We need a soft, air-powered ankle-foot orthosis for the right leg. It's for the rehab group we work with: their patients can't lift or point the foot properly, and stiff braces hold the ankle when it should be practising. Use is mostly seated exercise plus a few slow steps, indoors, over sweaty skin. Expect five a year. The first wearer weighs 65 kg, takes shoe size 40, and has a foot of about 0.95 kg. You'll get a cast of the leg, which is about 63 mm across the ankle and 110 mm across the calf.

It should move the foot at least 12° up, 10° down and 8° either way in sole tilt, at 20° a second. With the foot flat and level I want 30 N m up, 10 N m down and 5 N m each way in tilt. It must stay put whether the knee is bent or straight. Switched off, or with the power gone, it has to go limp and let the foot come up 20° freely, so people can stand up and take stairs. If a stumble forces the ankle further, it must let go before anything hauls on the leg. Worn mass is 950 g at most, without the air source. The bench gives 5.7 bar and 19 L/min through a 4 mm hose. Electronics may average 4 W and must run two hours on their own battery. Our software needs ankle angles and ground contact 50 times a second.

Please keep materials and outside work under about €2,500 a set, and no tooling bills that five a year can't carry. We have a general workshop with machining, printing, silicone casting, sewing and electronics benches. Outside we can call on orthopaedic suppliers, sheet-metal and casting shops, moulders and circuit-board houses.

**Design reasoning**

## What the ankle asks for

The foot itself is a small load: 0.95 kg × 9.81 × about 0.056 m ahead of the ankle is 0.5 N m. The 30 N m is there to work against a stiff calf, and it sets the number of actuators. The wearer's weight is the dangerous case. On the ball of one foot, 65 kg × 9.81 × 0.14 m gives 89 N m, far more than the drive makes.

There is no frame or hinge. Actuators hang from below the knee and pull tendons to the shoe, and the wearer's bones carry the thrust.

## Options weighed

| Choice | Alternative | At the brief's limits | Result |
|---|---|---|---|
| Corded fluidic muscles, 10 mm bore | Air cylinders | A 10 mm piston gives π/4 × 10² × 0.57 = 45 N; about 250 N needs a 24 mm bore, with a stiff barrel on the shin | Muscles: 470 N at free length |
| Three shin muscles | One, in the middle | 248 N × 62 mm = 15 N m, and no tilt | Too weak |
| | Two, at the sides | 13 + 9 = 22 N m | Too weak |
| Shin muscles slack to 14.8° down or more | Slack to 25° down | Lift falls to about 23 N m | Misses 30 N m |
| Valves on the thigh | Valves on the bench | Four long hoses to the wearer instead of one | Thigh |
| A weak link in each tendon | Everything strong | 89 N m on the calf tendon's 64 mm arm is 1400 N; a muscle is rated for 630 N | Weak link |

## Four muscles and their pull

M1, M2 and M3 hang side by side on the outer front of the shin, and their tendons run to the inner side, middle and outer side of the foot. M4 runs down the calf. On 5.7 bar a muscle pulls 470 N at its free length and 220 N when a tenth shorter. It can't be stretched, so each is fitted short of its free length by a preset that lets the others move the foot.

| Muscle | Free length, preset | Arm at ankle | Pull, foot level | Torque |
|---|---|---|---|---|
| M1 | 200, 18 mm | 54 mm | 245 N | 13 N m |
| M2 | 180, 16 mm | 62 mm | 248 N | 15 N m |
| M3 | 160, 16 mm | 42 mm | 220 N | 9 N m |
| M4 | 250, 28 mm | 64 mm | 190 N | 12 N m |

The shin muscles together lift with 38 N m. M1 turns the sole in with 7 N m, and M3 turns it out with 6.

M4's preset is for standing up. It takes up about 1.11 mm a degree, so vented it stays slack to 28 / 1.11 = 25° up. Each further millimetre of preset would cost 10 N of pull. M2 can't simply be made longer: its lower rope eye ends about 21 mm above its guide tube, and 14 mm of that is travel.

## Holding on below the knee

With the foot 13° down the shin muscles could pull 398 + 443 + 370 = 1211 N together, of which their pins let up to 3 × 340 = 1020 N through. A knitted sleeve would stretch and creep. The leg is about 121 mm deep at the calf and 111 mm just below the knee, so a calf stay and knee strap that don't stretch close to a girth narrower than the calf and bear on it. A neoprene cuff pads them. M4 hangs from a webbing tab on the calf stay, and its upper adapter leans on a 9 mm felt pad.

## Tendons that let go

Each tendon's upper eye lies round a bush, pinned into an open fork under its muscle. The pin is 1.25 mm 5052-H32 wire in double shear: 2 × 1.23 mm² × 0.6 × 230 MPa = 340 N. That lies above the 248 N that a muscle pulls at most with the foot level, but below its 470 N at free length. Hooks and tendons are to be proved to 700 N, so the pin goes first. This holds for M4's slanted hanger too: at about 45° it bears 340 / cos 45° = 481 N. A 1.6 mm pin would part only at 555 N, with 785 N on that hanger, more than its proof, and 36 N m on the ankle. An O-ring keeps the pin in and rolls aside for a new one.

M2's tendon branches twice, over bronze thimbles, to four toe hooks that share its pull. M1, M3 and M4 have one hook each on the shoe. Every hook is a mushroom with a head wider than the rope eye, so a slack tendon stays on. PTFE tubes under two webbing ligaments keep the shin tendons close to the ankle.

## Air, power and sensing

Each muscle has a fill valve that is closed at rest and a vent valve that is open at rest. Cutting the power therefore empties it. All eight sit on one manifold, with a 7 bar relief valve.

With every valve on, the load is 8 × 39 + 35 = 347 mA, or 3.9 W at 11.1 V. Three 1000 mAh cells hold 11.1 Wh, which is 2.8 h at 4 W.

Two silicone stretch sensors filled with liquid metal read the ankle without a hinge. Each is drawn up 22 mm over 50 mm of free length, so it stays taut when the foot lifts. Two inertial boards and four force sensors under the insole do the rest.

The hoses leave the muscle tops with slack for the knee. All sensor leads end in one 12-pin plug, so garment and case come apart.

## Making five a year

The cost aim rules out mould tools for the case, and it favours a stock calf sleeve, ankle support and five-toed shoe over sewing our own.

| Pieces | Material | Process, and what it asks |
|---|---|---|
| Knee cuff, calf stay, strap, tongue | Fabric: faced neoprene, sailcloth, padded webbing, loop cloth | Cut and set over a last of the bent knee |
| Insole, buttress, calf pad | Felt | Set over the last |
| 11 hooks, 4 adapters, 4 bushes | Stainless 303 | Turned; round forms, few milled faces |
| 4 shear forks | Aluminium 7075-T6 | Turned, cross-drilled while solid, then slotted |
| 4 shear pins | Aluminium 5052-H32 | Sawn from wire |
| 3 thimbles | Phosphor bronze | Turned |
| 2 stretch sensors | Silicone | Body moulded, cover cut from sheet |
| 6 grip pads | Silicone | Cut from sheet |
| 2 sensor pockets, 2 lead keepers | Fabric | Set over a small pad |
| Manifold | Aluminium 6061-T6 | Milled; straight drillings |
| Valve plate, gaskets | Stainless 304, nitrile | Laser-cut, flat |
| Case, lid | PA12 | Sintered; no draft needed |
| 3 circuit boards | FR4 | Board house |
| Muscles, valves, cells, rope, fittings | – | Bought |

## From sewing bench to leg

1. Sew the knee brace, and sew the tapes to the stock sleeve, ankle support and shoe. Add sensors, guides and hooks.
2. Fit adapters, lock nuts, forks, bushes and pins to the muscles, and leak-test them.
3. Hang the muscles, and crimp the tendons to the wearer's leg after a proof pull. Each fork then adjusts 3 mm either way on its stud.
4. Build the valve block, put it in the case with board and cells, strap the case to the thigh, and connect hoses and plug.

Pins, muscles and the cell pack can each be changed alone. The cells charge with the lid on.

## Verdicts and what we give up

| Target | Verdict |
|---|---|
| 12° up, 10° down, 8° tilt | By calculation the strokes reach 14°, 13° and 10°, one axis at a time. Not shown on a stiff calf: about 13 N m of lift is left at 12° up, so the calf's resistance there must be measured. With 12° up and 8° out together M3 has only about 20 N left |
| 30 / 10 / 5 N m, foot level | To be tested: 38 up, 12 down, 7 in and 6 out by calculation, before friction in the guides and the lever that M4 loses as it swings into line with its tendon. Its arm is then about 56 mm, and 190 N × 56 mm = 10.6 N m leaves little for friction; if it falls short, M4's preset must shrink, which gives back 10 N a millimetre |
| 20° a second on 19 L/min | To be tested |
| Stays put, knee bent or straight | To be tested, with 713 N from the shin muscles at foot level and 1020 N with the foot down. The strap's pressure on the nerve at the head of the fibula must be measured too, and the cuff padded around that spot if it is too high |
| Limp without power, 20° up free | Upward met by calculation: 25°. Downward M2 stops the limp foot at 14.8°, which is still open |
| Lets go in a stumble before it hauls on the leg | Missed: M4 can load the ankle with 340 N × 64 mm = 22 N m before its pin parts, and the three shin muscles together with about 340 N × (54 + 62 + 42) mm = 54 N m, which the rehab group must judge. The release itself is to be tested: pull five pins of each coil. A muscle that is blocked near its free length can part its own pin, and the foot then loses that pull in mid-step. To spare the pins in exercise, the controller must hold each pull to about 250 N as a muscle nears its free length, which takes a pressure sensor for each. How the sensors tap the muscles' outlets in the manifold, and where they fit in the case, has to be worked out; try pins and limit at exercise and stumble speed on a dummy leg with metal joints, as the foam leg form would break |
| 950 g | Missed: about 1090 g estimated; the muscles alone are 272 g. To the buyer: may the case stay at the bench? Its cells, valves, fittings and sockets alone weigh 160 g, but four hoses and the sensor lead would then run to the wearer. Filling, venting and readings must be tried at that length, and the stop switch must stay within the wearer's reach |
| 4 W, two hours | Met by calculation as an average: 3.9 W with every valve on at 11.1 V, 2.8 h at 4 W. A freshly charged pack at 12.6 V gives about 4.9 W, but only while all four muscles fill at once |
| Angles and contact at 50 Hz | To be tested |
| €2,500 a set | Not costed; stock garments, bought muscles and a case without tooling serve it, but a priced parts list must show it before release |
| Sweaty skin | Not shown: the inertial boards lie bare in cloth pockets and need a sealing coat, which isn't in the model yet. Skin contact, cleaning and the copper sleeves on stainless rope must be tried with sweat |

The trade-offs:
- **Torque fades with travel.** It falls to about 9 N m at 14° up and 3 N m at 13° down.
- **M2 resists early.** Vented, it goes tight at 16 / 1.08 = 14.8° foot down, so a full toe-off is felt, and a hard one can part its pin. The buyer must say how far down the foot has to go on steps and stairs; more slack takes a larger preset, which costs lift.
- **Pins can mark or part.** A muscle blocked near its free length pulls up to 470 N. The pin yields at 2 × 1.23 mm² × 0.6 × 193 MPa = 285 N and parts at 340 N. Inspect pins after such work and change any with a step. How many strokes at 248 N tire a pin must be tested, to set when it is changed.
- **M4 presses sideways.** Its slanted hanger pushes the upper adapter into the calf pad. At about 45° that is nearly the muscle's own pull, on 25 × 21 mm, and can bruise: the pad needs a wide, stiff backing, sized by pressures measured on the calf.

The pressure limit with its sensors, the pad's backing and the inertial boards' sealing coat are not yet in the model that follows. It can't be released until they are and the worn mass is within 950 g; the case isn't ordered before the buyer's answer.

design.py (build123d, millimetres) builds the pieces and their assembly, and ends with product, the parts list, where each made piece names the folder of its shop programs. Its other words: bodies: what moves as one, the first standing still; joins: how the copies of a body hold; joints: a tree, each at 0 in the pose drawn; couples: gears, screws, belts and cables; springs: their two ends; cables: drawn only; order: each copy with the way it comes from, and how far; show: about six seconds of the product at work; stands: false if it is held, hung or bolted down; mounted: what a wall, door or bench holds; slings: cloth or cord fast to two bodies; part_of: the larger machine; in_place: wound, tied or threaded where it sits; yearly: how many are made in a year; spec: the ratings, loads, sizes and flows of such a product; drives: what moves each axis; tools: tool points with their payload. Part 1 of 3:

FILE: design.py
"""Soft pneumatic ankle-foot orthosis for a right leg: braces, five-toed shoe, four air muscles with tendons, sensors, valve and control case."""
import functools
import math
from bisect import bisect
from collections import namedtuple

from build123d import *


# Places are the wearer's: X ahead, Y toward the inner side, Z up, from the floor under the ankle. WORN turns the toes to -y.
WORN = Rot(0, 0, -90)
BASE, TOP = (Align.CENTER, Align.CENTER, Align.MIN), (Align.CENTER, Align.CENTER, Align.MAX)

# ---- The leg that everything is cut to. A station counts along it from toes to thigh; a bearing is 0 in front, 90 on the inner side.
LEG = [
    # station, front (ahead, up), back (ahead, up), outer, inner, fullness (front, back), lean of the instep
    (-130, 162, 24, 162, 6, -51, 33, 6, 6, 0.14),
    (-105, 136, 26, 136, 5.5, -52, 34, 5.5, 6, 0.14),  # ball of the foot
    (-80, 113, 38, 108, 5.5, -48, 36, 2.8, 5, 0.2),
    (-50, 89, 55, 74, 6, -38, 37, 2.3, 5, 0.2),
    (-20, 69, 70, 35, 6, -29, 36, 2.1, 4.5, 0.14),  # instep
    (5, 59, 81, -4, 7, -24, 34, 2.1, 4, 0.08),
    (28, 53, 89, -36, 9, -25, 33, 2.1, 3.2, 0.03),
    (45, 49, 95, -53, 25, -26, 33, 2.1, 2.6, 0),  # heel
    (62, 46, 102, -55, 49, -28, 35, 2.1, 2.2, 0),
    (82, 43, 110, -45, 79, -28, 35, 2.1, 2, 0),  # ankle
    (110, 40, 122, -39, 110, -26, 33, 2.1, 2, 0),
    (140, 38, 142, -40, 140, -28, 31, 2.1, 2, 0),
    (170, 36, 170, -43, 170, -32, 30, 2.1, 2, 0),
    (200, 36, 200, -47, 200, -37, 32, 2.1, 2, 0),
    (250, 40, 250, -59, 250, -47, 42, 2, 2, 0),
    (300, 45, 300, -71, 300, -54, 51, 2, 2, 0),
    (345, 47, 345, -74, 345, -56, 53, 2, 2, 0),  # calf
    (385, 52, 385, -68, 385, -55, 54, 2, 2, 0),
    (410, 55, 410, -56, 408, -53, 54, 2, 2, 0),
    (432, 57, 440, -39, 426, -51, 54, 2, 2, 0),
    (455, 58, 475, -39, 439, -51, 54, 2, 2, 0),  # knee
    (480, 52, 517, -46, 449, -50, 55, 2.1, 2.1, 0),
    (505, 22, 548, -57, 454, -49, 57, 2.2, 2.1, 0),
    (535, -30, 562, -73, 456, -49, 59, 2.2, 2.1, 0),
    (580, -100, 572, -108, 457, -51, 63, 2.2, 2.1, 0),  # thigh
    (640, -165, 581, -165, 460, -55, 67, 2.2, 2.1, 0),
    (670, -195, 585, -195, 462, -57, 69, 2.2, 2.1, 0),
]
STATIONS = [r[0] for r in LEG]
ROUND = 48  # points round a section

ANKLE, SUBTALAR = Vector(-6, 7, 70), Vector(-6, 7, 48)
FOOT_UP, FOOT_DOWN, SOLE_TILT = 14, 13, 10  # degrees
FORM_PIN, TALUS, FORM_LUG, FORM_PLAY = 8, 24, 8, 0.2
SHANK_END, FOOT_TOP = 103, 57

# ---- Cloth and leather: shoe, ankle brace and calf sleeve are stock goods, tapes come off the roll, the knee brace is made; all are drawn as worn, without seam allowances
SNUG = -0.3  # elastic pieces are cut a little closer than the leg
KNIT, HEM, NEOPRENE, WEBBING, LEATHER, OUTSOLE, INSOLE = 1.2, 0.8, 3, 1, 1.2, 2, 0.8  # thicknesses
ON_KNIT, ON_CUFF = SNUG + KNIT, SNUG + NEOPRENE
ON_STAY, ON_LAP, IN_SHOE = ON_CUFF + WEBBING, ON_CUFF + 2 * WEBBING, ON_KNIT + WEBBING
ON_SHOE = IN_SHOE + LEATHER
BRACE_TOP, SLEEVE_TOP = 197, 412
KNEE_STRAP = (419, 471)  # the whole flange of each shin muscle's hook lies on it
STRAP_BACK = -25  # both ends of the knee strap reach so far back, onto the calf stay
STAY_BACK, STAY_FRONT, STAY_LAP = -12, 26, 54  # the knee stay's edges, and how far the calf stay laps up over each of its ends
LIGAMENT, LIGAMENT_ENDS, LIGAMENT_GAP = (101, 126), 168, 8  # the ankle ligament's edges; the bearing of its two ends and the gap between them
HOOK_AND_LOOP = 1.5
BUTTRESS = 9  # felt pads under the strap and under M4's upper adapter
CALF_TAB_EDGES = (-3, 22)
TOE_SLANT = 17  # the line of the toes' roots runs back toward the little toe
VAMP_BACK, TOE_LINE, COLLAR = 14, 137, 36
BINDING_W, FACING_W, FACING_T, SOLE_EDGE = 3, 7, 0.4, 9
COUNTER_FRONT, COUNTER_HIGH, COUNTER_SLOPE = 35, 45, 19
TOES = {  # middle across the toe line, width, height, length, drift of the tip
    "Big toe": (67.8, 25.6, 27, 37, 7),
    "Second toe": (45.8, 18.4, 26.5, 42, 8),
    "Third toe": (27.9, 17.4, 26, 42, 8),
    "Fourth toe": (10.5, 17.4, 25, 40, 6),
    "Little toe": (-6.9, 17.4, 23, 33, 4),
}
TOE_FLOOR, TOE_DROP, TOE_TIP, TOE_CAP = 2.4, 9, 10, 11  # the sole turns up round each tip, to that height
GRIP_L, GRIP_W, GRIP_T = 32, 16, 0.5
GRIPS = [(station, side * bearing) for station, bearing in ((440, 82), (442, 112), (525, 85)) for side in (-1, 1)]
KEEPERS, KEEPER_L = [(345, 127), (290, 127)], 12  # loops over the sensor leads
PULL = dict(neck=4, belly=8, length=17, thick=5, hole=3.4)
PULL_AT, PULL_HANGS = Vector(-60, -29, 57), Vector(-0.3, -0.3, -1)

# ---- Muscles and tendons
TUBE_D, TUBE_BORE, TUBE_HELD = 15, 10, 17
FERRULE_D, FERRULE_L, HEAD_D, HEAD_L, HEAD_FLATS, CONE_L = 20, 19, 17, 12, 15, 8
STUD_D, STUD_PITCH, HEAD_STUD, END_STUD = 8, 1.25, 8, 15  # M8
LOCK_NUT, LOCK_NUT_FLATS, TAKE_UP = 4, 13, 3  # ISO 4035 M8; the shear fork is set 3 up or down its stud from where it stands, and locked
AIR_BAR, FOOT_SPEED = 5.7, 20  # degrees a second, on 19 litres of air a minute: for exercise and slow steps
BLOCKED_PULL, WORKING_PULL, WORKING_SHARE = 470, 220, 0.1  # newtons on the supply: at a muscle's free length, and that share shorter
HOOK_LOAD = 700  # newtons that hooks and tendons are proved to; the shear pins go first
PORT_AT = FERRULE_L + HEAD_L / 2
Muscle = namedtuple("Muscle", "length preset top aim port swivel hook")
# A muscle can't be stretched: with the foot level each is short of its free length by its preset, so that it can give way to the others.
# M4's preset also lets the wearer stand up and take stairs: vented, it stays slack until the foot is 25 degrees up.
MUSCLES = {  # free length, preset, top of the tube, a point that it hangs toward, way of its port, turn of the elbow, bearing of its hook
    "M1": Muscle(200, 18, (46.5, -44.5, 389), (49, -6, 208), (0.75, 0.66, 0), 0, -69),  # foot up, sole in
    "M2": Muscle(180, 16, (30.5, -56.5, 377), (43, -28, 216), (0.95, -0.3, 0), 25, -84),  # foot up
    "M3": Muscle(160, 16, (10, -65, 371), (25, -48, 230), (0.87, -0.5, 0), -5, -102),  # foot up, sole out
    "M4": Muscle(250, 28, (-86, 6, 335), (-74, 3, 112), (-0.15, 1, 0), 0, 171),  # foot down, in line with the subtalar axis
}
ADAPTER_D, ADAPTER_L, ADAPTER_NOSE, ADAPTER_SHOULDER, ADAPTER_EDGE, ADAPTER_TONGUE = 11, 19.5, 7.5, 11, 0.4, 3.5
ADAPTER_TAP, ADAPTER_DRILL, ADAPTER_TAPER, EYE_HOLE, EYE_ROUND, EYE_AT = 11, 6.8, 7, 3.2, 1.5, 14.3
# Each tendon's eye lies round a bush that is pinned into a fork under its muscle. The soft pin bears the muscle's pull with the foot level, and shears at about 340 N if the wearer forces the ankle further, or if the muscle is blocked near its free length.
PIN_D, PIN_L, PIN_HOLE, PIN_AT, FORK_SLOT, FORK_DRILLED, FORK_NOSE = 1.25, 9, 1.3, 16, 3, 13.5, 1.2
PIN_SHEARS = 340  # newtons: more than a muscle pulls with the foot level, less than it can at its free length
BUSH_D, BUSH_ROOT, BUSH_GROOVE, BUSH_L = 6.2, 4.8, 2, 2.8
PIN_RING_BORE, PIN_RING_CORD, PIN_RING_ROOT, PIN_RING_GROOVE = 9, 1.5, 9.4, 2  # an O-ring, stretched over both ends of the pin, is rolled aside to put in a new one
Rope = namedtuple("Rope", "d bend taper sleeve wall")  # diameter, radius of an eye, length of its legs, length and wall of the crimp sleeve
MAIN, TIGHT, BRANCH = Rope(1.5, 4.2, 7.5, 6, 0.8), Rope(1.5, 3.2, 5.5, 6, 0.8), Rope(1, 2.7, 5, 4, 0.5)  # MAIN and BRANCH eyes go on hooks; TIGHT ones stay where they are crimped
STRAND_GAP, SLEEVE_LEAD, ROPE_END = 0.02, 0.8, 0.4  # a sleeve stands clear of its eye's legs, and the rope's end stands out of it
HANGER = TIGHT.taper + MAIN.taper + 2 * (SLEEVE_LEAD + MAIN.sleeve + ROPE_END) + 0.2  # between the middles of its two eyes
# A hook is a mushroom on a sewing flange. Its head is wider than the eye, which rounds out as it is buttoned over it with about 30 N, and so stays on when it is slack.
Hook = namedtuple("Hook", "flange thick neck groove head cap hole circle holes")  # cap: height of the head; circle and bearings of the sewing holes, which keep out from under the rope
BIG_HOOK, SMALL_HOOK = Hook(15, 1.5, 4, 4, 8, 1.3, 1.5, 11.6, range(60, 301, 40)), Hook(10, 1, 2.8, 2, 4.8, 1, 1.2, 7.2, range(70, 291, 55))
HEAD_LAND, HEAD_LEAD, EYE_DIP = 0.3, 30, 4  # the head's rim and its lead-in; degrees that an eye can dip toward the flange
THREAD = 0.4  # depth of the stitching: five turns through each hole, 70 strands of 47 N on a large hook
FOOT_HOOKS = {"M1": (-42, 112), "M3": (-42, -108), "M4": (44, 171)}  # station, bearing
TOE_HOOKS = [(-96, -24), (-99, -6), (-102, 13), (-105, 31)]
FORK, TWIGS = (-56, 0), [(-74, -8), (-78, 15)]  # where the differential branches
THIMBLE_D, THIMBLE_ROOT, THIMBLE_GROOVE, THIMBLE_L, THIMBLE_BORE, THIMBLE_MOUTH = 5.6, 4.4, 2, 2.8, 2, 0.2  # a bridle slides round it
GUIDE_D, GUIDE_BORE, GUIDE_SINK = 3, 2, 0.15
GUIDES = {  # under the ankle ligament and under the instep ligament: each from (station, bearing) to (station, bearing)
    "M1": [((122, 14), (92, 18)), ((6, 48), (-20, 70))],
    "M2": [((132, -19), (100, -15)), ((34, -11), (-33, -5))],
    "M3": [((138, -48), (100, -46)), ((32, -49), (-14, -74))],
}
HOSE_D = 4

# ---- Push-in fittings for 4 mm hose: R1/8 in the muscles' G1/8 ports, M5 in the manifold
PIPE_D, PIPE_PITCH, PIPE_THREAD, PIPE_PROUD = 9.73, 0.907, 6, 0.5
PORT_D, PORT_PITCH, PORT_THREAD, ORIFICE, RELIEF_HEX = 5, 0.8, 4, 2.5, 8
ELBOW_HEX, HEX_H, ELBOW_BODY, ELBOW_AXIS, ELBOW_REACH, ELBOW_IN, COLLAR_H, HOSE_IN = 10, 4, 8.2, 11, 13.5, 11, 2.2, 15
FITTING_HEX, FITTING_BODY, FITTING_H = 10, 9.8, 14.5
SEAL_D, SEAL_T, SEAL_SET = 7.8, 0.6, 0.5  # the ring under each M5 hexagon, free and squeezed

# ---- Sensors
SENSOR_W, SENSOR_L, SENSOR_LAYER, SENSOR_COVER = 25, 66, 1, 0.5
CHANNEL, CHANNEL_PITCH, RUNS, RUN_L, LOOP_L, WELL_D = 0.25, 0.5, 42, 52, 1, 2  # 2.2 m of channel give 10.3 ohm
SENSOR_Z, SENSOR_LAP, TAB_L = 178, 8, 18
SENSORS = {"front": (SENSOR_Z, 36), "side": (SENSOR_Z, 106)}  # station, bearing
# With the foot level a sensor's tab is drawn up by this much and pressed on the landing: 20% of stretch with the foot up, 70% with it down. Drawn before that, unstretched
SENSOR_STRETCH = 22
STRAP_TOP, TAB_Z = SENSOR_Z - SENSOR_L / 2 + SENSOR_LAP, SENSOR_Z + SENSOR_L / 2 - SENSOR_LAP
LANDING_W, LANDING_TOP = 38, TAB_Z + TAB_L + SENSOR_STRETCH + 1
SPLICE_Z = LANDING_TOP + 6  # each sensor's twin lead parts above the landing
FORCE_D, FORCE_T = 13, 0.3
FORCE_AT = [(6, 180), (-56, -166), (-92, -153), (-98, 153)]  # heel, midfoot, both ends of the ball
IMU_L, IMU_W, IMU_T = 20, 15, 0.8
POCKET_L, POCKET_W, POCKET_H, POCKET_R = 25, 20, 5, 2.5
IMU_AT = {"shank": (268, 95), "foot": (4, 112)}

# ---- Valve and control case on the thigh
CASE_STATION, CASE_LIFT, THIGH_STRAP_W, THIGH_STRAP_T, THIGH_STRAP_RISE = 608, 7.5, 38, 1.5, 3.6
ROOM_L, ROOM_W, ROOM_H, WALL, CASE_R = 122, 82, 31, 2, 5.5
SKID_L, SKID_W, SKID_Y, SKID_DEEP, SLOT_Z, SLOT_H = 72, 9, 21.5, 11.5, -6.5, 4.4
BOSS_D, INSERT_D, INSERT_L, SOCKET_ROOM = 8, 4, 4, 15
BOSSES = [(x * (ROOM_L / 2 - 1.5), y * (ROOM_W / 2 - 1.5)) for x in (-1, 1) for y in (-1, 1)]
MANIFOLD_L, MANIFOLD_W, MANIFOLD_H, MANIFOLD_AT = 80, 24, 12, Vector(-14, -28, 2)
VALVE_L, VALVE_W, VALVE_H, VALVE_PITCH = 24, 8, 12, 8.8
VALVE_PORT, VALVE_PORT_D, VALVE_SCREW, VALVE_TAP, VALVE_DRILL, VALVE_DEEP = 4.5, 2, 9.5, 4.6, 1.25, 5.6
VALVE_X = [(k - 3.5) * VALVE_PITCH for k in range(8)]  # fill, vent, fill, vent ...
OUTLET_X = [(a + b) / 2 for a, b in zip(VALVE_X[::2], VALVE_X[1::2])]
OUTLET_OF = {"M2": 0, "M3": 1, "M1": 2, "M4": 3}
GALLERY_D, GALLERY_Z, OUTLET_DEEP, PORT_TAP, LINK_W, LINK_DEEP = 4.2, 6, 11.5, 6, 2.5, 6
MOUNTS, MOUNT_TAP, MOUNT_DRILL, MOUNT_DEEP = [(-2 * VALVE_PITCH, -3), (2 * VALVE_PITCH, -3)], 5, 2.5, 6.2
DRILL_POINT = 0.3  # of the diameter, at 118 degrees
GASKET_L, GASKET_T, GASKET_SET, PLATE_T = 74, 0.5, 0.4, 0.8
BOARD_L, BOARD_W, BOARD_T, BOARD_AT = 70, 52, 1.6, Vector(-19, 13, 4.5)
BOARD_HOLES, BOARD_HOLE_D, POST_D, POST_PILOT = [(x, y) for x in (-31.5, 31.5) for y in (-15, 22.5)], 2.4, 5.5, 1.7
Plug = namedtuple("Plug", "family pitch width height")  # JST, mated
PH, XH, VH = Plug("PH", 2, 4.5, 8), Plug("XH", 2.5, 5.8, 9.8), Plug("VH", 3.96, 8.5, 16.5)
PLUGS = {  # reference: middle on the board, ways, kind. Only the valves' plugs are alike
    **{f"J{k + 1}": ((k - 3.5) * 8, -22, 2, PH) for k in range(8)},
    "J9": (27.6, -4.5, 4, XH), "J10": (29.9, 9, 2, VH),  # cells, stop switch
    "J11": (-6.6, 22, 12, PH), "J12": (-22, -1, 3, PH), "J13": (-22, 15, 4, PH),  # garment, host, charger
}
PIN_ROW, VH_HOLE = 0.55, 1.7  # a socket's pins stand so far off its middle; the holes for those of J10
LAMP_AT, LIGHT_PIPE_D, LIGHT_PIPE_L = (-14, -5.5), 3, 25
CELL_L, CELL_W, CELL_T, CELL_TAPE, CELL_AT = 51.5, 34, 5, 0.5, Vector(37.8, 12, 0)
PACK_TAB_W, PACK_TAB_GAP, PACK_TAB_H = 12, 3, 28
SWITCH_Y, SWITCH_Z, SWITCH_CUT = -25, 21, (19.2, 13)
Socket = namedtuple("Socket", "mate core deep thread pitch face tail cup flange flange_t nut nut_t")  # IEC 61076-2-104 and -101, female, fitted from behind
M8_SOCKET, M12_SOCKET = Socket(8, 5.4, 7, 10, 0.75, 8, 7, 3, 13, 2, 12, 2.5), Socket(12, 8.4, 9, 16, 1.5, 10, 9, 4, 20, 3, 19, 3)
GARMENT_X, GARMENT_Z, HOST_Y, CHARGE_Y, M8_Z = -2, 18, 7, 26, 21
RING_D, RING_L, RING_THREAD, M12_PLUG_D, M12_PLUG_BEND, M12_PLUG_ARM, M12_PLUG_GLAND = 20, 14, 8.5, 19, 26, 29, 6.5
LEAD_D = 1.8


# ================================================================ the leg's surface
def ramp(value, start, end):
    """Rises smoothly from 0 at start to 1 at end."""
    t = min(max((value - start) / (end - start), 0), 1)
    return t * t * (3 - 2 * t)


@functools.cache
def row(station):
    """The sizes of LEG at any station, on smooth curves through its rows."""
    k = min(max(bisect(STATIONS, station) - 1, 0), len(LEG) - 2)
    before, a, b, after = LEG[max(k - 1, 0)], LEG[k], LEG[k + 1], LEG[min(k + 2, len(LEG) - 1)]
    h = b[0] - a[0]
    t = (station - a[0]) / h
    return [(1 + 2 * t) * (1 - t) ** 2 * p + t * (1 - t) ** 2 * h * (q - o) / (b[0] - before[0]) + t * t * (3 - 2 * t) * q + t * t * (t - 1) * h * (r - p) / (after[0] - a[0])
            for o, p, q, r in zip(before, a, b, after)][1:]


def oval(bearing, fullness):
    """A point on a unit outline; fullness 2 is a circle, 6 nearly a square."""
    c, s = math.cos(math.radians(bearing)), math.sin(math.radians(bearing))
    r = (abs(c) ** fullness + abs(s) ** fullness) ** (-1 / fullness)
    return r * c, r * s


def skin(station, bearing):
    front_x, front_z, back_x, back_z, outer, inner, full_front, full_back, lean = row(station)
    along, across = oval(bearing, full_front if math.cos(math.radians(bearing)) > 0 else full_back)
    share = (1 + along) / 2 * (1 + lean * across)
    return Vector(back_x + (front_x - back_x) * share, (outer + inner + across * (inner - outer)) / 2, back_z + (front_z - back_z) * share)


def outward(station, bearing):
    return (skin(station, bearing + 1) - skin(station, bearing - 1)).cross(skin(station + 1, bearing) - skin(station - 1, bearing)).normalized()


def on_leg(station, bearing, lift=0.0):
    p = skin(station, bearing)
    return p + outward(station, bearing) * (lift(p) if callable(lift) else lift)


def facing(origin, normal, toward):
    """A plane square to normal, whose x points as nearly as it can along toward."""
    z = Vector(normal).normalized()
    return Plane(origin, Vector(toward) - z * z.dot(Vector(toward)), z)


def heading(origin, target, normal):
    """A plane whose x points at target, and whose z lies as near to normal as it can."""
    x = (target - origin).normalized()
    return Plane(origin, x, normal - x * x.dot(normal))


def seat(station, bearing, lift, target=None):
    """The plane that touches a layer there; x points toward target, or up the leg."""
    p = on_leg(station, bearing, lift)
    return facing(p, outward(station, bearing), (target or on_leg(station + 1, bearing, lift)) - p)


def grown(rings, lift):
    """The sections of a surface that lies lift outside the given one; each stays in its plane."""
    out = []
    for k, ring in enumerate(rings):
        flat = (ring[ROUND // 2] - ring[0]).cross(ring[ROUND // 4] - ring[0]).normalized()
        below, above = rings[max(k - 1, 0)], rings[min(k + 1, len(rings) - 1)]
        out.append([])
        for j, p in enumerate(ring):
            normal = (ring[(j + 1) % ROUND] - ring[j - 1]).cross(above[j] - below[j]).normalized()
            way = normal - flat * normal.dot(flat)
            out[-1].append(p + way * ((lift(p) if callable(lift) else lift) / way.dot(way)))
    return out


def leg_rings(first, last, lift):
    count = max(round((last - first) / (12 if 130 < first < last < 430 else 7)), 4)
    return grown([[skin(first + (last - first) * k / count, 360 * j / ROUND + 135) for j in range(ROUND)] for k in range(count + 1)], lift)


def wires(rings, frame=Plane.XY):
    return [Wire([Edge.make_spline([frame.to_local_coords(p) for p in ring], periodic=True, parameters=list(range(ROUND + 1)))]) for ring in rings]


def hollow(inside, outside, shut=False):
    """The wall between two lofts, open at both ends or shut at the last."""
    far = [Face(outside[-1]), Face(inside[-1])] if shut else [Face(outside[-1], [inside[-1]])]
    return Solid(Shell([*Shell.make_loft(outside).faces(), *Shell.make_loft(inside).faces(), Face(outside[0], [inside[0]]), *far])).fix()


# ================================================================ panels: cloth and leather, blocked over a last and trimmed square to their frame
def frame(turn=0, slope=0, up=0):
    return Plane(Pos(0, 0, up) * Rot(0, 0, turn) * Rot(0, slope, 0))


def counter_lift(p):
    """The heel counter laps over the vamp."""
    return IN_SHOE + LEATHER * ramp(VAMP.to_local_coords(p).X, VAMP_BACK - 16, VAMP_BACK - 1)


def sole_lift(p):
    """The sole rides over that lap."""
    return counter_lift(p) + LEATHER * (1 - ramp(VAMP.to_local_coords(p).X, VAMP_BACK + 12, VAMP_BACK + 31))


def knee_strap_lift(p):
    """The strap leaves the calf stay, lies on the shin, rides over the buttress, and comes down on the stay again."""
    angle = math.degrees(math.atan2(p.Y - 4, p.X - 8))
    return ON_LAP - (ON_LAP - ON_CUFF) * ramp(angle, -64, -50) - NEOPRENE * ramp(angle, -55, -35) + BUTTRESS * ramp(angle, -25, 20) - (SNUG + BUTTRESS - ON_LAP) * ramp(angle, 65, 110)


def ligament_lift(p):
    """The ankle ligament rises over the guide tubes."""
    return ON_KNIT + GUIDE_ROOM * ramp(p.X + 0.7 * p.Y, -16, 6)


def thigh_strap_lift(p):
    """The strap rises off the thigh into the case's skids."""
    return SNUG + THIGH_STRAP_RISE * ramp(p.Z, 530, 562)


ALL = (-300, 700)
GUIDE_ROOM = GUIDE_D - 2 * GUIDE_SINK
VAMP, COUNTER, CUFF = frame(-TOE_SLANT), frame(-TOE_SLANT, COUNTER_SLOPE, COUNTER_HIGH), frame(slope=7, up=418)
STRAP_EDGES = (-THIGH_STRAP_W / 2, THIGH_STRAP_W / 2)
CASE = facing(on_leg(CASE_STATION, 0, CASE_LIFT), outward(CASE_STATION, 0), (1, 0, 0))
Panel = namedtuple("Panel", "stations lift thick frame x y z", defaults=(Plane.XY, ALL, ALL, ALL))
PANELS = {
    "Calf sleeve": Panel((180, 425), SNUG, KNIT, z=(BRACE_TOP, SLEEVE_TOP)),
    "Sleeve cuff": Panel((370, 425), ON_KNIT, HEM, z=(SLEEVE_TOP - 25, SLEEVE_TOP)),
    "Sleeve rib": Panel((350, 395), ON_KNIT, HEM, z=(SLEEVE_TOP - 42, SLEEVE_TOP - 34)),
    "Ankle brace": Panel((-130, 210), SNUG, KNIT, VAMP, x=(ALL[0], TOE_LINE - 2), z=(ALL[0], BRACE_TOP)),
    "Brace hem": Panel((170, 220), ON_KNIT, HEM, z=(BRACE_TOP - 11, BRACE_TOP + 4)),
    "Ankle ligament": Panel((40, 150), ligament_lift, WEBBING, z=LIGAMENT),
    "Ankle closure": Panel((40, 150), lambda p: ligament_lift(p) + WEBBING, HOOK_AND_LOOP, frame(30), x=(ALL[0], 0), z=LIGAMENT),  # sewn to the ligament's inner end, and pressed on its outer end
    "Instep ligament": Panel((-70, 70), lambda p: ON_KNIT + GUIDE_ROOM * ramp(p.Z + 0.2 * p.X, 47, 58), WEBBING, frame(slope=45), x=(-25, 13), z=(34, ALL[1])),
    "Front sensor strap": Panel((-40, 175), lambda p: ON_KNIT + (GUIDE_ROOM + WEBBING) * ramp(p.Z, 106, 88), WEBBING, x=(15, ALL[1]), y=(14, 24), z=(78, STRAP_TOP)),
    "Side sensor strap": Panel((0, 175), ON_KNIT, WEBBING, x=(-17, -7), y=(15, ALL[1]), z=(36, STRAP_TOP)),
    "Front sensor tab": Panel((190, 240), ON_KNIT + HEM, WEBBING, x=(10, ALL[1]), y=(15, 27), z=(TAB_Z, TAB_Z + TAB_L)),
    "Side sensor tab": Panel((190, 240), ON_KNIT + HEM, WEBBING, x=(-24, -12), y=(10, ALL[1]), z=(TAB_Z, TAB_Z + TAB_L)),
    "Sensor landing": Panel((195, 255), ON_KNIT, HEM, frame(72), x=(15, ALL[1]), z=(LANDING_TOP - LANDING_W, LANDING_TOP)),
    "Insole": Panel((-130, 55), ON_KNIT - 0.1, INSOLE, VAMP, x=(ALL[0], TOE_LINE - 2), z=(ALL[0], 11)),
    "Anchor band": Panel((-130, 60), ON_KNIT, WEBBING, VAMP, x=(ALL[0], TOE_LINE - 2), z=(11, 34)),  # webbing inside the shoe, behind its seven hooks
    "Vamp": Panel((-130, 60), IN_SHOE, LEATHER, VAMP, x=(VAMP_BACK, TOE_LINE), z=(ALL[0], COLLAR)),
    "Vamp binding": Panel((-130, 30), ON_SHOE, HEM, VAMP, x=(COUNTER_FRONT, TOE_LINE), z=(COLLAR - BINDING_W, COLLAR)),
    "Vamp facing": Panel((-130, 30), ON_SHOE, FACING_T, VAMP, x=(COUNTER_FRONT, TOE_LINE), z=(COLLAR - BINDING_W - FACING_W, COLLAR - BINDING_W)),  # the stitched channel of the draw cord
    "Heel counter": Panel((-50, 100), counter_lift, LEATHER, COUNTER, x=(ALL[0], COUNTER_FRONT), z=(ALL[0], 0)),
    "Heel binding": Panel((-45, 95), lambda p: counter_lift(p) + LEATHER, HEM, COUNTER, x=(ALL[0], COUNTER_FRONT), z=(-5, 0)),
    "Outsole": Panel((-130, 55), sole_lift, OUTSOLE, VAMP, x=(ALL[0], TOE_LINE + LEATHER), z=(ALL[0], SOLE_EDGE)),
    "Knee cuff": Panel((390, 585), SNUG, NEOPRENE, CUFF, x=(-66, 27), z=(0, ALL[1])),
    # Stays and strap don't stretch. Calf stay and strap make a girth under the knee that is narrower than the calf, and so bears the muscles with the knee bent or straight; the cuff pads it.
    "Knee stay": Panel((390, 585), ON_CUFF, WEBBING, CUFF, x=(STAY_BACK, STAY_FRONT), z=(0, ALL[1])),  # an arch over the bent knee, which then takes its share
    "Calf stay": Panel((390, 585), lambda p: ON_CUFF + WEBBING * ramp(p.X, STRAP_BACK - 10, STRAP_BACK), WEBBING, CUFF, x=(-50, STAY_FRONT), z=(0, STAY_LAP)),  # round behind the knee
    "Calf tab": Panel((340, 530), lambda p: ON_KNIT + HEM + (ON_STAY - ON_KNIT - HEM) * ramp(p.Z, 408, 420), WEBBING, x=(ALL[0], -20), y=CALF_TAB_EDGES, z=(355, 441)),  # carries M4 over the calf
    "Calf pad": Panel((345, 410), ON_KNIT + HEM + WEBBING, BUTTRESS, x=(ALL[0], -20), y=CALF_TAB_EDGES, z=(367, 388)),  # M4's upper adapter leans on it, so that the muscle stays straight and off the calf
    "Knee strap": Panel((395, 510), knee_strap_lift, NEOPRENE, frame(slope=5, up=KNEE_STRAP[0] + 5), x=(STRAP_BACK, ALL[1]), z=(0, KNEE_STRAP[1] - KNEE_STRAP[0])),
    "Strap tongue": Panel((395, 500), lambda p: knee_strap_lift(p) + NEOPRENE, 2, frame(48), x=(25, ALL[1]), y=(-46, 42), z=(KNEE_STRAP[0], KNEE_STRAP[1] + 4)),
    "Buttress": Panel((395, 480), SNUG, BUTTRESS, frame(42), x=(20, ALL[1]), y=(-21, 15), z=(KNEE_STRAP[0] + 2, KNEE_STRAP[1] - 3)),
    "Thigh strap": Panel((560, 670), thigh_strap_lift, THIGH_STRAP_T, CASE, x=STRAP_EDGES, z=(-115, ALL[1])),
    "Thigh closure": Panel((560, 670), SNUG + THIGH_STRAP_T, THIGH_STRAP_T, CASE, x=STRAP_EDGES, z=(ALL[0], -70)),
}


def trimmed(wall, x=ALL, y=ALL, z=ALL):
    with BuildPart() as piece:
        add(wall)
        with Locations((x[0], y[0], z[0])):
            Box(x[1] - x[0], y[1] - y[0], z[1] - z[0], align=Align.MIN, mode=Mode.INTERSECT)
    return piece.part


@functools.cache
def panel(name):
    cut = PANELS[name]
    inside = leg_rings(*cut.stations, cut.lift)
    return trimmed(hollow(wires(inside, cut.frame), wires(grown(inside, cut.thick), cut.frame)), cut.x, cut.y, cut.z)


def make_calf_sleeve():
    return panel("Calf sleeve")


def make_sleeve_cuff():
    return panel("Sleeve cuff")


def make_sleeve_rib():
    return panel("Sleeve rib")


def make_ankle_brace():
    return panel("Ankle brace")


def make_brace_hem():
    return panel("Brace hem")


def make_ankle_ligament():
    """Sewn to the brace in front only. Its two ends part behind the leg, so that the knit stretches over the heel."""
    with BuildPart() as band:
        add(panel("Ankle ligament"))
        with Locations(seat(sum(LIGAMENT) / 2, LIGAMENT_ENDS, ON_KNIT)):
            Box(2 * (LIGAMENT[1] - LIGAMENT[0]), LIGAMENT_GAP, 20, mode=Mode.SUBTRACT)
    return band.part


def make_ankle_closure():
    return panel("Ankle closure")


def make_instep_ligament():
    return panel("Instep ligament")


def make_front_sensor_strap():
    return panel("Front sensor strap")


def make_side_sensor_strap():
    return panel("Side sensor strap")


def make_front_sensor_tab():
    return panel("Front sensor tab")


def make_side_sensor_tab():
    return panel("Side sensor tab")


def make_sensor_landing():
    return panel("Sensor landing")


def make_insole():
    return panel("Insole")


def make_anchor_band():
    return panel("Anchor band")


def make_vamp():
    return panel("Vamp")


def make_vamp_binding():
    return panel("Vamp binding")


def make_vamp_facing():
    return panel("Vamp facing")


def make_heel_counter():
    return panel("Heel counter")


def make_heel_binding():
    return panel("Heel binding")


def make_knee_cuff():
    return panel("Knee cuff")


def make_knee_stay():
    return panel("Knee stay")


def make_calf_stay():
    return panel("Calf stay")


def make_calf_tab():
    return panel("Calf tab")


def make_calf_pad():
    return panel("Calf pad")


def make_knee_strap():
    return panel("Knee strap")


def make_strap_tongue():
    return panel("Strap tongue")


def make_buttress():
    return panel("Buttress")


def make_thigh_strap():
    return panel("Thigh strap")


def make_thigh_closure():
    return panel("Thigh closure")


def toe_rings(name, inset):
    """Sections of a toe pocket along X, from behind its root to its domed tip."""
    _, width, height, length, drift = TOES[name]
    straight = length - TOE_TIP
    steps = [(straight * k / 6, straight * k / 6, 1) for k in range(-1, 6)]
    steps += [(straight + (TOE_TIP - inset) * math.sin(a), straight + TOE_TIP * math.sin(a), math.cos(a)) for a in map(math.radians, range(0, 85, 14))]
    rings = []
    for x, along, size in steps:
        t = max(along / length, 0)
        high, wide = height - TOE_DROP * t ** 1.5, width * (1 - 0.06 * t)
        points = [oval(360 * j / ROUND + 180, 3.4 - 1.2 * ramp(t, 0, 0.7)) for j in range(ROUND)]
        rings.append([Vector(x, drift * along / length + across * size * (wide / 2 - inset), high / 2 + up * size * (high / 2 - inset)) for up, across in points])
    return rings


def toe(name):
    return trimmed(hollow(wires(toe_rings(name, LEATHER)), wires(toe_rings(name, 0)), shut=True), x=(0, ALL[1]))


def make_big_toe():
    return toe("Big toe")


def make_second_toe():
    return toe("Second toe")


def make_third_toe():
    return toe("Third toe")


def make_fourth_toe():
    return toe("Fourth toe")


def make_little_toe():
    return toe("Little toe")


def toe_root(name):
    return Pos(TOE_LINE + LEATHER, TOES[name][0], TOE_FLOOR)


def toe_tread(name):
    """The sole under one toe, turned up round its tip."""
    length = TOES[name][3]
    with BuildPart(mode=Mode.PRIVATE) as tread:
        add(hollow(wires(toe_rings(name, 0.1)), wires(toe_rings(name, -OUTSOLE)), shut=True))
        with BuildSketch(Plane.XZ):
            Polygon((-2, -5), (length + 5, -5), (length + 5, TOE_CAP), (length - 2, TOE_CAP), (length - 16, 1), (-2, 1), align=None)
        extrude(amount=40, both=True, mode=Mode.INTERSECT)
    return toe_root(name) * tread.part


def make_outsole():
    """One moulding from the heel to the tips of the toes."""
    with BuildPart() as sole:
        add(panel("Outsole"))
        for name in TOES:
            add(toe_tread(name))
    return sole.part


GUSSET = Plane((TOE_LINE, 0, 0), (0, 1, 0), (1, 0, 0))


def flat_outline(points):
    return Face(Wire([Edge.make_spline([GUSSET.to_local_coords(p) for p in points], periodic=True)]))


def make_toe_gusset():
    # Only the webs between the five pockets: each is open over its whole inside
    mouth = panel("Vamp").faces().filter_by(Plane.YZ).sort_by(Axis.X)[-1]
    rim, lining = (flat_outline([wire.position_at(k / 60) for k in range(60)]) for wire in (mouth.outer_wire(), mouth.inner_wires()[0]))
    openings = [flat_outline([toe_root(name).position + p - (LEATHER, 0, 0) for p in toe_rings(name, LEATHER)[1]]) & lining for name in TOES]
    with BuildPart() as gusset:
        with BuildSketch():
            add(rim)
            add(openings, mode=Mode.SUBTRACT)
        extrude(amount=LEATHER)
    return gusset.part


def make_grip_pad():
    with BuildPart() as pad:
        with BuildSketch():
            RectangleRounded(GRIP_L, GRIP_W, 4)
        extrude(amount=GRIP_T)
    return pad.part


def make_heel_pull():
    with BuildPart() as pull:
        with BuildSketch():
            Circle(PULL["neck"])
            with Locations((PULL["length"], 0)):
                Circle(PULL["belly"])
            make_hull()
        extrude(amount=PULL["thick"] / 2, both=True)
        chamfer(pull.edges().filter_by(Plane.XY), 1)
        Cylinder(PULL["hole"] / 2, PULL["thick"], mode=Mode.SUBTRACT)
    return pull.part


FORK_W = TALUS + 2 * (FORM_PLAY + FORM_LUG)


def make_leg_form():
    with BuildPart() as form:
        add(Solid.make_loft(wires(leg_rings(50, STATIONS[-1], 0))))
        split(bisect_by=Plane.XY.offset(SHANK_END))
        for side in (-1, 1):
            with BuildSketch(Plane(ANKLE + (0, side * (FORK_W - FORM_LUG) / 2, 0), (1, 0, 0), (0, -1, 0))):
                Circle(TALUS / 2 - 1)
                Rectangle(TALUS - 2, SHANK_END - ANKLE.Z + 2, align=(Align.CENTER, Align.MIN))
                Circle((FORM_PIN + FORM_PLAY) / 2, mode=Mode.SUBTRACT)
            extrude(amount=FORM_LUG / 2, both=True)
    return form.part


def make_talus_form():
    with BuildPart() as form:
        with Locations((ANKLE + SUBTALAR) / 2):
            Box(TALUS, TALUS, ANKLE.Z - SUBTALAR.Z + 2 * FORM_PIN)
        for at, axis in ((ANKLE, (0, 1, 0)), (SUBTALAR, (1, 0, 0))):
            with Locations(Plane(at, z_dir=axis)):
                Cylinder(FORM_PIN / 2, FORK_W)
    return form.part


def make_foot_form():
    with BuildPart() as form:
        add(Solid.make_loft(wires(leg_rings(STATIONS[0], 90, 0))))
        split(bisect_by=Plane(VAMP.from_local_coords((TOE_LINE - 1, 0, 0)), z_dir=-VAMP.x_dir))
        with BuildSketch(Plane.XZ):
            Polygon((-80, FOOT_TOP), (28, FOOT_TOP), (73, FOOT_TOP + 45), (73, 140), (-80, 140), align=None)
        extrude(amount=60, both=True, mode=Mode.SUBTRACT)
        with Locations(SUBTALAR - (0, 0, 2 * FORM_PIN)):
            Box(TALUS + 2 * FORM_PLAY, FORK_W + 8, 40, align=BASE, mode=Mode.SUBTRACT)
        with Locations(Plane(SUBTALAR, z_dir=(1, 0, 0))):
            Cylinder((FORM_PIN + FORM_PLAY) / 2, FORK_W + 2, mode=Mode.SUBTRACT)
    return form.part


# ================================================================ muscles: each fitting starts where the free tube ends
def muscle_fitting(outline, stud):
    """The pressed ferrule with its plug, the given outline beyond it, and the stud."""
    end = outline[-1][1]
    with BuildPart() as fitting:
        with BuildSketch(Plane.XZ):
            Polygon((0, 2), (TUBE_BORE / 2, 2), (TUBE_BORE / 2, TUBE_HELD), (TUBE_D / 2, TUBE_HELD), (TUBE_D / 2, 0), (FERRULE_D / 2 - 1.2, 0), (FERRULE_D / 2, 3),
                    (FERRULE_D / 2, FERRULE_L - 2), *outline, (STUD_D / 2, end), (STUD_D / 2, end + stud - 0.7), (STUD_D / 2 - 0.7, end + stud), (0, end + stud), align=None)
        revolve(axis=Axis.Z)
    return fitting.part


def make_muscle_head():
    with BuildPart() as head:
        add(muscle_fitting([(HEAD_D / 2, FERRULE_L), (HEAD_D / 2, FERRULE_L + HEAD_L - 0.8), (HEAD_D / 2 - 0.8, FERRULE_L + HEAD_L)], HEAD_STUD))
        with Locations(*[(side * (HEAD_FLATS / 2 + 2), 0, FERRULE_L) for side in (-1, 1)]):
            Box(4, HEAD_D, HEAD_L, align=BASE, mode=Mode.SUBTRACT)
        Cylinder(2, PORT_AT + 3, align=BASE, mode=Mode.SUBTRACT)
        with Locations(Plane((0, 0, PORT_AT), z_dir=(1, 0, 0))):
            Cylinder(PIPE_D / 2, HEAD_D, align=BASE, mode=Mode.SUBTRACT)
    return head.part


def make_muscle_end():
    return muscle_fitting([(HEAD_D / 2, FERRULE_L + 1), (ADAPTER_D / 2 + 0.3, FERRULE_L + CONE_L)], END_STUD)


def muscle_tube(muscle):
    # It swells as it shortens, to 22 at most; drawn slim
    length = muscle.length - muscle.preset + 2 * TUBE_HELD
    with BuildPart() as tube:
        Cylinder(TUBE_D / 2, length, align=BASE)
        Cylinder(TUBE_BORE / 2, length, align=BASE, mode=Mode.SUBTRACT)
    return tube.part


def make_m1_tube():
    return muscle_tube(MUSCLES["M1"])


def make_m2_tube():
    return muscle_tube(MUSCLES["M2"])


def make_m3_tube():
    return muscle_tube(MUSCLES["M3"])


def make_m4_tube():
    return muscle_tube(MUSCLES["M4"])


def make_cable_adapter():
    """Screws on a muscle's upper M8 stud; the hanger's eye passes through its tongue, over a seat that is rounded from both sides."""
    half, hole, rim = ADAPTER_TONGUE / 2, EYE_HOLE / 2, EYE_HOLE / 2 + EYE_ROUND
    with BuildPart() as adapter:
        with BuildSketch(Plane.XZ):
            Polygon((STUD_D / 2, 0), (ADAPTER_D / 2 - ADAPTER_EDGE, 0), (ADAPTER_D / 2, ADAPTER_EDGE), (ADAPTER_D / 2, ADAPTER_L - ADAPTER_TAPER), (ADAPTER_NOSE / 2, ADAPTER_L - 1), (ADAPTER_NOSE / 2 - 1, ADAPTER_L),
                    (0, ADAPTER_L), (0, EYE_AT), (ADAPTER_DRILL / 2, EYE_AT), (ADAPTER_DRILL / 2, ADAPTER_TAP), (STUD_D / 2, ADAPTER_TAP), align=None)
        revolve(axis=Axis.Z)
        with Locations(*[(side * (ADAPTER_TONGUE + ADAPTER_D) / 2, 0, ADAPTER_SHOULDER) for side in (-1, 1)]):
            Box(ADAPTER_D, ADAPTER_D, ADAPTER_L, align=BASE, mode=Mode.SUBTRACT)
        with BuildSketch(Plane.XY.offset(EYE_AT)):
            Rectangle(ADAPTER_TONGUE, rim, align=(Align.CENTER, Align.MIN))
            with Locations((0, rim)):
                RectangleRounded(2 * half, 2 * (rim - hole) + 0.01, EYE_ROUND, mode=Mode.SUBTRACT)
        revolve(axis=Axis((0, 0, EYE_AT), (1, 0, 0)), mode=Mode.SUBTRACT)
    return adapter.part


SHEAR_PIN = Plane((0, 0, PIN_AT), (0, 0, 1), (1, 0, 0))


def make_shear_fork():
    """Screws on a muscle's lower M8 stud. The slot is open at the nose, so that eye and bush leave it when the pin shears."""
    rim = ADAPTER_D / 2
    with BuildPart() as fork:
        with BuildSketch(Plane.XZ):
            Polygon((STUD_D / 2, 0), (rim - ADAPTER_EDGE, 0), (rim, ADAPTER_EDGE), (rim, ADAPTER_L - FORK_NOSE), (rim - FORK_NOSE, ADAPTER_L),
                    (0, ADAPTER_L), (0, FORK_DRILLED), (ADAPTER_DRILL / 2, FORK_DRILLED), (ADAPTER_DRILL / 2, ADAPTER_TAP), (STUD_D / 2, ADAPTER_TAP), align=None)
            with Locations((PIN_RING_ROOT / 2, PIN_AT)):
                Rectangle(rim, PIN_RING_GROOVE, align=(Align.MIN, Align.CENTER), mode=Mode.SUBTRACT)
        revolve(axis=Axis.Z)
        with Locations((0, 0, ADAPTER_SHOULDER)):
            Box(FORK_SLOT, 2 * ADAPTER_D, ADAPTER_L, align=BASE, mode=Mode.SUBTRACT)
        with Locations(SHEAR_PIN):
            Cylinder(PIN_HOLE / 2, ADAPTER_D, mode=Mode.SUBTRACT)
    return fork.part


def make_shear_bush():
    """Its rims keep it in the tendon's eye. The mouths of its bore have no chamfer: they cut the pin."""
    with BuildPart() as bush:
        with BuildSketch(Plane.XZ):
            with Locations((PIN_HOLE / 2, 0)):
                Rectangle((BUSH_D - PIN_HOLE) / 2, BUSH_L, align=(Align.MIN, Align.CENTER))
            with Locations(((BUSH_ROOT + BUSH_GROOVE) / 2, 0)):
                Circle(BUSH_GROOVE / 2, mode=Mode.SUBTRACT)
        revolve(axis=Axis.Z)
    return bush.part


def make_shear_pin():
    with BuildPart() as pin:
        Cylinder(PIN_D / 2, PIN_L)
    return pin.part


def make_pin_ring():
    with BuildPart() as ring:
        Torus((PIN_RING_BORE + PIN_RING_CORD) / 2, PIN_RING_CORD / 2)
    return ring.part


def make_lock_nut():
    with BuildPart() as nut:
        with BuildSketch():
            RegularPolygon(LOCK_NUT_FLATS / 2, 6, major_radius=False)
            Circle(STUD_D / 2, mode=Mode.SUBTRACT)
        extrude(amount=LOCK_NUT)
        with BuildSketch(Plane.XZ):  # the corners are turned off
            Polygon((0, 0), (LOCK_NUT_FLATS / 2 - 0.1, 0), (LOCK_NUT_FLATS / 2 + 1.3, 0.8), (LOCK_NUT_FLATS / 2 + 1.3, LOCK_NUT - 0.8), (LOCK_NUT_FLATS / 2 - 0.1, LOCK_NUT), (0, LOCK_NUT), align=None)
        revolve(axis=Axis.Z, mode=Mode.INTERSECT)
    return nut.part


# ================================================================ tendons
def eye_length(rope):
    return rope.taper + SLEEVE_LEAD + rope.sleeve + ROPE_END


def rope_eye(rope):
    """An eye round the origin, whose two strands meet and run along X through its sleeve."""
    strand, end = (rope.d + STRAND_GAP) / 2, eye_length(rope)
    leave = math.atan2(strand, rope.taper) + math.acos(rope.bend / math.hypot(rope.taper, strand))
    x, y = rope.bend * math.cos(leave), rope.bend * math.sin(leave)
    with BuildPart(mode=Mode.PRIVATE) as loop:
        with BuildLine() as path:
            ThreePointArc((x, y), (-rope.bend, 0), (x, -y))
            for side in (1, -1):
                FilletPolyline((x, side * y), (rope.taper, side * strand), (end, side * strand), radius=rope.bend)
        line = Wire(path.edges())
        with BuildSketch(Plane(line @ 0, z_dir=line % 0)):
            Circle(rope.d / 2)
        sweep(path=line)
        with Locations((end - 2, 0)):  # the strands are pressed together here
            Box(2, rope.d, 0.6 * rope.d)
    return loop.part


def make_tendon_eye():
    return rope_eye(MAIN)


def make_tight_eye():
    return rope_eye(TIGHT)


def make_branch_eye():
    return rope_eye(BRANCH)


HANGER_TOP = Pos(HANGER, 0, 0) * Rot(0, 0, 180)


def make_hanger():
    """One length of rope with an eye at each end: the standing part runs through both sleeves, and each dead end through the whole of its own."""
    with BuildPart() as hanger:
        add(rope_eye(TIGHT))
        add(HANGER_TOP * rope_eye(MAIN))
        with Locations(Plane((eye_length(TIGHT), (MAIN.d + STRAND_GAP) / 2, 0), z_dir=(1, 0, 0))):
            Cylinder(MAIN.d / 2, HANGER - eye_length(TIGHT) - eye_length(MAIN), align=BASE)
    return hanger.part

def make_fork_thimble():
    """A round thimble on the bight of an eye; the next bridle lies in its groove."""
    with BuildPart() as thimble:
        with BuildSketch(Plane.XZ) as section:
            with Locations((THIMBLE_BORE / 2, 0)):
                Rectangle((THIMBLE_D - THIMBLE_BORE) / 2, THIMBLE_L, align=(Align.MIN, Align.CENTER))
            chamfer(section.vertices().group_by(Axis.X)[0], THIMBLE_MOUTH)
            with Locations(((THIMBLE_ROOT + THIMBLE_GROOVE) / 2, 0)):
                Circle(THIMBLE_GROOVE / 2, mode=Mode.SUBTRACT)
        revolve(axis=Axis.Z)
    return thimble.part


def crimp_sleeve(rope):
    """As crimped on two strands, along X."""
    with BuildPart() as sleeve:
        with BuildSketch(Plane.YZ):
            SlotCenterToCenter(rope.d + STRAND_GAP, rope.d + 2 * rope.wall)
            SlotCenterToCenter(rope.d + STRAND_GAP, rope.d - 0.02, mode=Mode.SUBTRACT)
        extrude(amount=rope.sleeve / 2, both=True)
    return sleeve.part


def make_tendon_sleeve():
    return crimp_sleeve(MAIN)


def make_branch_sleeve():
    return crimp_sleeve(BRANCH)


def hook_height(hook):
    return hook.thick + hook.groove + hook.cap


def sewing_holes(hook):
    return [Rot(0, 0, bearing) * Pos(hook.circle / 2, 0, 0) for bearing in hook.holes]


def sew_on_hook(hook):
    """Lies on z = 0; the tendon pulls toward +X."""
    top, lead, rim = hook_height(hook), hook.cap - HEAD_LAND, hook.head / 2
    foot, brim = (rim, hook.thick), (rim, hook.thick + hook.groove)
    with BuildPart() as piece:
        with BuildSketch(Plane.XZ):
            with BuildLine():
                Polyline(foot, (hook.flange / 2, hook.thick), (hook.flange / 2, 0), (0, 0), (0, top), (rim - lead * math.tan(math.radians(HEAD_LEAD)), top), (rim, top - lead), brim)
                ThreePointArc(brim, (hook.neck / 2, hook.thick + hook.groove / 2), foot)
            make_face()
        revolve(axis=Axis.Z)
        with Locations(sewing_holes(hook)):
            Cylinder(hook.hole / 2, hook.thick, align=BASE, mode=Mode.SUBTRACT)
    return piece.part


def make_anchor_hook():
    return sew_on_hook(BIG_HOOK)


def make_toe_hook():
    return sew_on_hook(SMALL_HOOK)


def whipping(hook):
    """The stitches through each hole, over the flange's rim and through the cloth; under the flange the thread runs on to the next."""
    width = hook.hole * 2 / 3
    inner = hook.circle / 2 + math.sqrt(hook.hole ** 2 - width ** 2) / 2
    web = hook.flange / 2 - inner
    with BuildPart(mode=Mode.PRIVATE) as turns:
        with BuildSketch(Plane.XZ):
            with Locations((inner + web / 2, hook.thick / 2)):
                RectangleRounded(web + 2 * THREAD, hook.thick + 2 * THREAD, THREAD)
                Rectangle(web, hook.thick, mode=Mode.SUBTRACT)
        extrude(amount=width / 2, both=True)
    with BuildPart() as stitches:
        Cylinder(inner + 1.5 * THREAD, THREAD, align=TOP)
        Cylinder(inner + 0.5 * THREAD, THREAD, align=TOP, mode=Mode.SUBTRACT)
        with Locations([Rot(0, 0, bearing) for bearing in hook.holes]):
            add(turns.part)
    return stitches.part


def make_anchor_stitching():
    return whipping(BIG_HOOK)


def make_toe_stitching():
    return whipping(SMALL_HOOK)


@functools.cache
def guide_line(name, k):
    """The middle line of a guide tube, which lies on the ankle brace."""
    start, end = GUIDES[name][k]
    return Edge.make_spline([on_leg(*(a + (b - a) * n / 4 for a, b in zip(start, end)), ON_KNIT + GUIDE_D / 2 - GUIDE_SINK) for n in range(5)])


def guide_tube(name, k):
    line = guide_line(name, k)
    with BuildPart() as tube:
        with BuildSketch(Plane(line @ 0, z_dir=line % 0)):
            Circle(GUIDE_D / 2)
            Circle(GUIDE_BORE / 2, mode=Mode.SUBTRACT)
        sweep(path=line)
    return tube.part


def make_m1_ankle_guide():
    return guide_tube("M1", 0)


def make_m1_instep_guide():
    return guide_tube("M1", 1)


def make_m2_ankle_guide():
    return guide_tube("M2", 0)


def make_m2_instep_guide():
    return guide_tube("M2", 1)


def make_m3_ankle_guide():
    return guide_tube("M3", 0)


def make_m3_instep_guide():
    return guide_tube("M3", 1)


# ================================================================ push-in fittings: the hexagon seats on z = 0
def threaded_hexagon(flats, d=PORT_D, length=PORT_THREAD):
    with BuildPart() as stud:
        with BuildSketch():
            RegularPolygon(flats / 2, 6, major_radius=False)
        extrude(amount=HEX_H)
        Cylinder(d / 2, length, align=TOP)
        chamfer(stud.faces().sort_by(Axis.Z)[0].edges(), 0.5)
    return stud.part


def make_sealing_ring():
    with BuildPart() as ring:
        Cylinder(SEAL_D / 2, SEAL_T, align=TOP)
        Cylinder(PORT_D / 2, SEAL_T, align=TOP, mode=Mode.SUBTRACT)
    return ring.part


def make_elbow_stud():
    with BuildPart() as stud:
        add(threaded_hexagon(ELBOW_HEX, PIPE_D, PIPE_THREAD))
        Cylinder(ORIFICE / 2 + 1, HEX_H + 3, align=BASE)
        Cylinder(ORIFICE / 2, 40, mode=Mode.SUBTRACT)
    return stud.part


ELBOW_OUT = Plane((0, 0, ELBOW_AXIS), z_dir=(1, 0, 0))


def make_elbow_body():
    with BuildPart() as body:
        with Locations((0, 0, HEX_H)):
            Cylinder(ELBOW_BODY / 2 - 0.4, ELBOW_AXIS - HEX_H, align=BASE)
        with Locations(ELBOW_OUT.offset(-ELBOW_BODY / 2)):
            Cylinder(ELBOW_BODY / 2, ELBOW_REACH - COLLAR_H + ELBOW_BODY / 2, align=BASE)
        chamfer(body.faces().sort_by(Axis.X)[-1].edges(), 0.6)
        with Locations((0, 0, HEX_H)):
            Cylinder(ORIFICE / 2 + 1, 3, align=BASE, mode=Mode.SUBTRACT)
            Cylinder(ORIFICE / 2 - 0.1, ELBOW_AXIS - HEX_H, align=BASE, mode=Mode.SUBTRACT)
        with Locations(ELBOW_OUT.offset(-ORIFICE)):
            Cylinder(ORIFICE / 2, ELBOW_REACH, align=BASE, mode=Mode.SUBTRACT)
        with Locations(ELBOW_OUT.offset(ELBOW_REACH)):
            Cylinder(HOSE_D / 2 + 0.1, ELBOW_IN, align=TOP, mode=Mode.SUBTRACT)
            Cylinder(HOSE_D / 2 + 1, COLLAR_H + 6, align=TOP, mode=Mode.SUBTRACT)
    return body.part


def release_collar(mouth):
    with BuildPart() as collar:
        with Locations(mouth):
            Cylinder(HOSE_D / 2 + 1, COLLAR_H + 4.5, align=TOP)
            Cylinder(HOSE_D / 2 + 2, COLLAR_H / 2, align=TOP)
            Cylinder(HOSE_D / 2 + 0.1, 20, mode=Mode.SUBTRACT)
    return collar.part


def make_elbow_collar():
    return release_collar(ELBOW_OUT.offset(ELBOW_REACH))


def make_fitting_body():
    with BuildPart() as body:
        Cylinder(FITTING_BODY / 2, FITTING_H, align=BASE)
        chamfer(body.faces().sort_by(Axis.Z)[-1].edges(), 0.6)
        add(threaded_hexagon(FITTING_HEX))
        Cylinder(ORIFICE / 2, 40, mode=Mode.SUBTRACT)
        with Locations((0, 0, FITTING_H)):
            Cylinder(HOSE_D / 2 + 0.1, HOSE_IN - COLLAR_H, align=TOP, mode=Mode.SUBTRACT)
            Cylinder(HOSE_D / 2 + 1, 6, align=TOP, mode=Mode.SUBTRACT)
    return body.part


def make_fitting_collar():
    return release_collar(Plane.XY.offset(FITTING_H + COLLAR_H))


def make_relief_valve():
    with BuildPart() as valve:
        add(threaded_hexagon(RELIEF_HEX))
        Cylinder(RELIEF_HEX / 2 - 0.2, FITTING_H, align=BASE)
        chamfer(valve.faces().sort_by(Axis.Z)[-1].edges(), 0.6)
        Cylinder(ORIFICE / 2, 2 * HEX_H + 2, mode=Mode.SUBTRACT)
        with Locations((0, 0, FITTING_H - 4)):  # blow-off holes
            Cylinder(0.8, RELIEF_HEX, rotation=(90, 0, 0), mode=Mode.SUBTRACT)
    return valve.part


# ================================================================ sensors: X runs up the leg
RUN_Y = [(k - (RUNS - 1) / 2) * CHANNEL_PITCH for k in range(RUNS)]
WELLS = [(RUN_L / 2 + 3, side * (RUN_Y[-1] - 0.5)) for side in (-1, 1)]


@functools.cache
def serpentine():
    with BuildSketch() as channel:
        with Locations([(0, y) for y in RUN_Y]):
            Rectangle(RUN_L, CHANNEL)
        with Locations([((RUN_L - LOOP_L) / 2 * (1 if k % 2 else -1), y + CHANNEL_PITCH / 2) for k, y in enumerate(RUN_Y[:-1])]):
            Rectangle(LOOP_L, CHANNEL_PITCH)
        with Locations([(RUN_L / 2 + 1, y) for y in (RUN_Y[0], RUN_Y[-1])]):
            Rectangle(4, CHANNEL)
        with Locations(WELLS):
            Circle(WELL_D / 2)
    return channel.sketch


def make_sensor_body():
    with BuildPart() as body:
        with BuildSketch():
            RectangleRounded(SENSOR_L, SENSOR_W, 3)
        extrude(amount=SENSOR_LAYER)
        extrude(Pos(0, 0, SENSOR_LAYER) * serpentine(), amount=-CHANNEL, mode=Mode.SUBTRACT)
    return body.part


def make_sensor_metal():
    with BuildPart() as metal:
        extrude(Pos(0, 0, SENSOR_LAYER) * serpentine(), amount=-CHANNEL)
    return metal.part


def make_sensor_cover():
    with BuildPart() as cover:
        with BuildSketch():
            RectangleRounded(SENSOR_L, SENSOR_W, 3)
            with Locations(WELLS):  # filled and wired here, then potted
                Circle(0.75, mode=Mode.SUBTRACT)
        extrude(amount=SENSOR_COVER)
    return cover.part


def make_force_sensor():
    with BuildPart() as film:
        Cylinder(FORCE_D / 2, FORCE_T, align=BASE)
    return film.part


def make_inertial_board():
    with BuildPart() as board:
        Box(IMU_L, IMU_W, IMU_T, align=BASE)
    return board.part


def pocket_pad(grow):
    with BuildPart() as pad:
        with Locations((POCKET_L / 2, 0, 0)):
            Box(2 * (POCKET_L + grow), POCKET_W + 2 * grow, 2 * (POCKET_H + grow))
        fillet(pad.edges(), POCKET_R + grow)
    return pad.part


def pocket_cloth(start):
    with BuildPart() as cloth:
        add(pocket_pad(HEM))
        add(pocket_pad(0), mode=Mode.SUBTRACT)
    return trimmed(cloth.part, x=(start, POCKET_L / 2), z=(-1, ALL[1]))


def make_sensor_pocket():
    """Open toward +X, where the lead leaves."""
    return pocket_cloth(ALL[0])


def make_lead_keeper():
    return pocket_cloth(POCKET_L / 2 - KEEPER_L)


# ================================================================ valves and case
def valve_ports(k):
    """A fill valve joins the supply to its muscle; a vent valve joins the muscle to the open air."""
    return [(VALVE_X[k], 0), (VALVE_X[k], -VALVE_PORT if k % 2 else VALVE_PORT)]


VALVE_SCREWS = [(x, side * VALVE_SCREW) for x in VALVE_X for side in (-1, 1)]
OUTLETS = [Plane((x, -MANIFOLD_W / 2, GALLERY_Z), (1, 0, 0), (0, -1, 0)) for x in OUTLET_X]
INLET, RELIEF = [Plane((side * MANIFOLD_L / 2, VALVE_PORT, GALLERY_Z), (0, 1, 0), (side, 0, 0)) for side in (-1, 1)]


def drilled(d, depth):
    """A hole with the drill's point, down from z = 0."""
    with BuildPart(mode=Mode.PRIVATE) as hole:
        Cylinder(d / 2, depth, align=TOP)
        with Locations((0, 0, -depth)):
            Cone(0, d / 2, DRILL_POINT * d, align=TOP)
    return hole.part
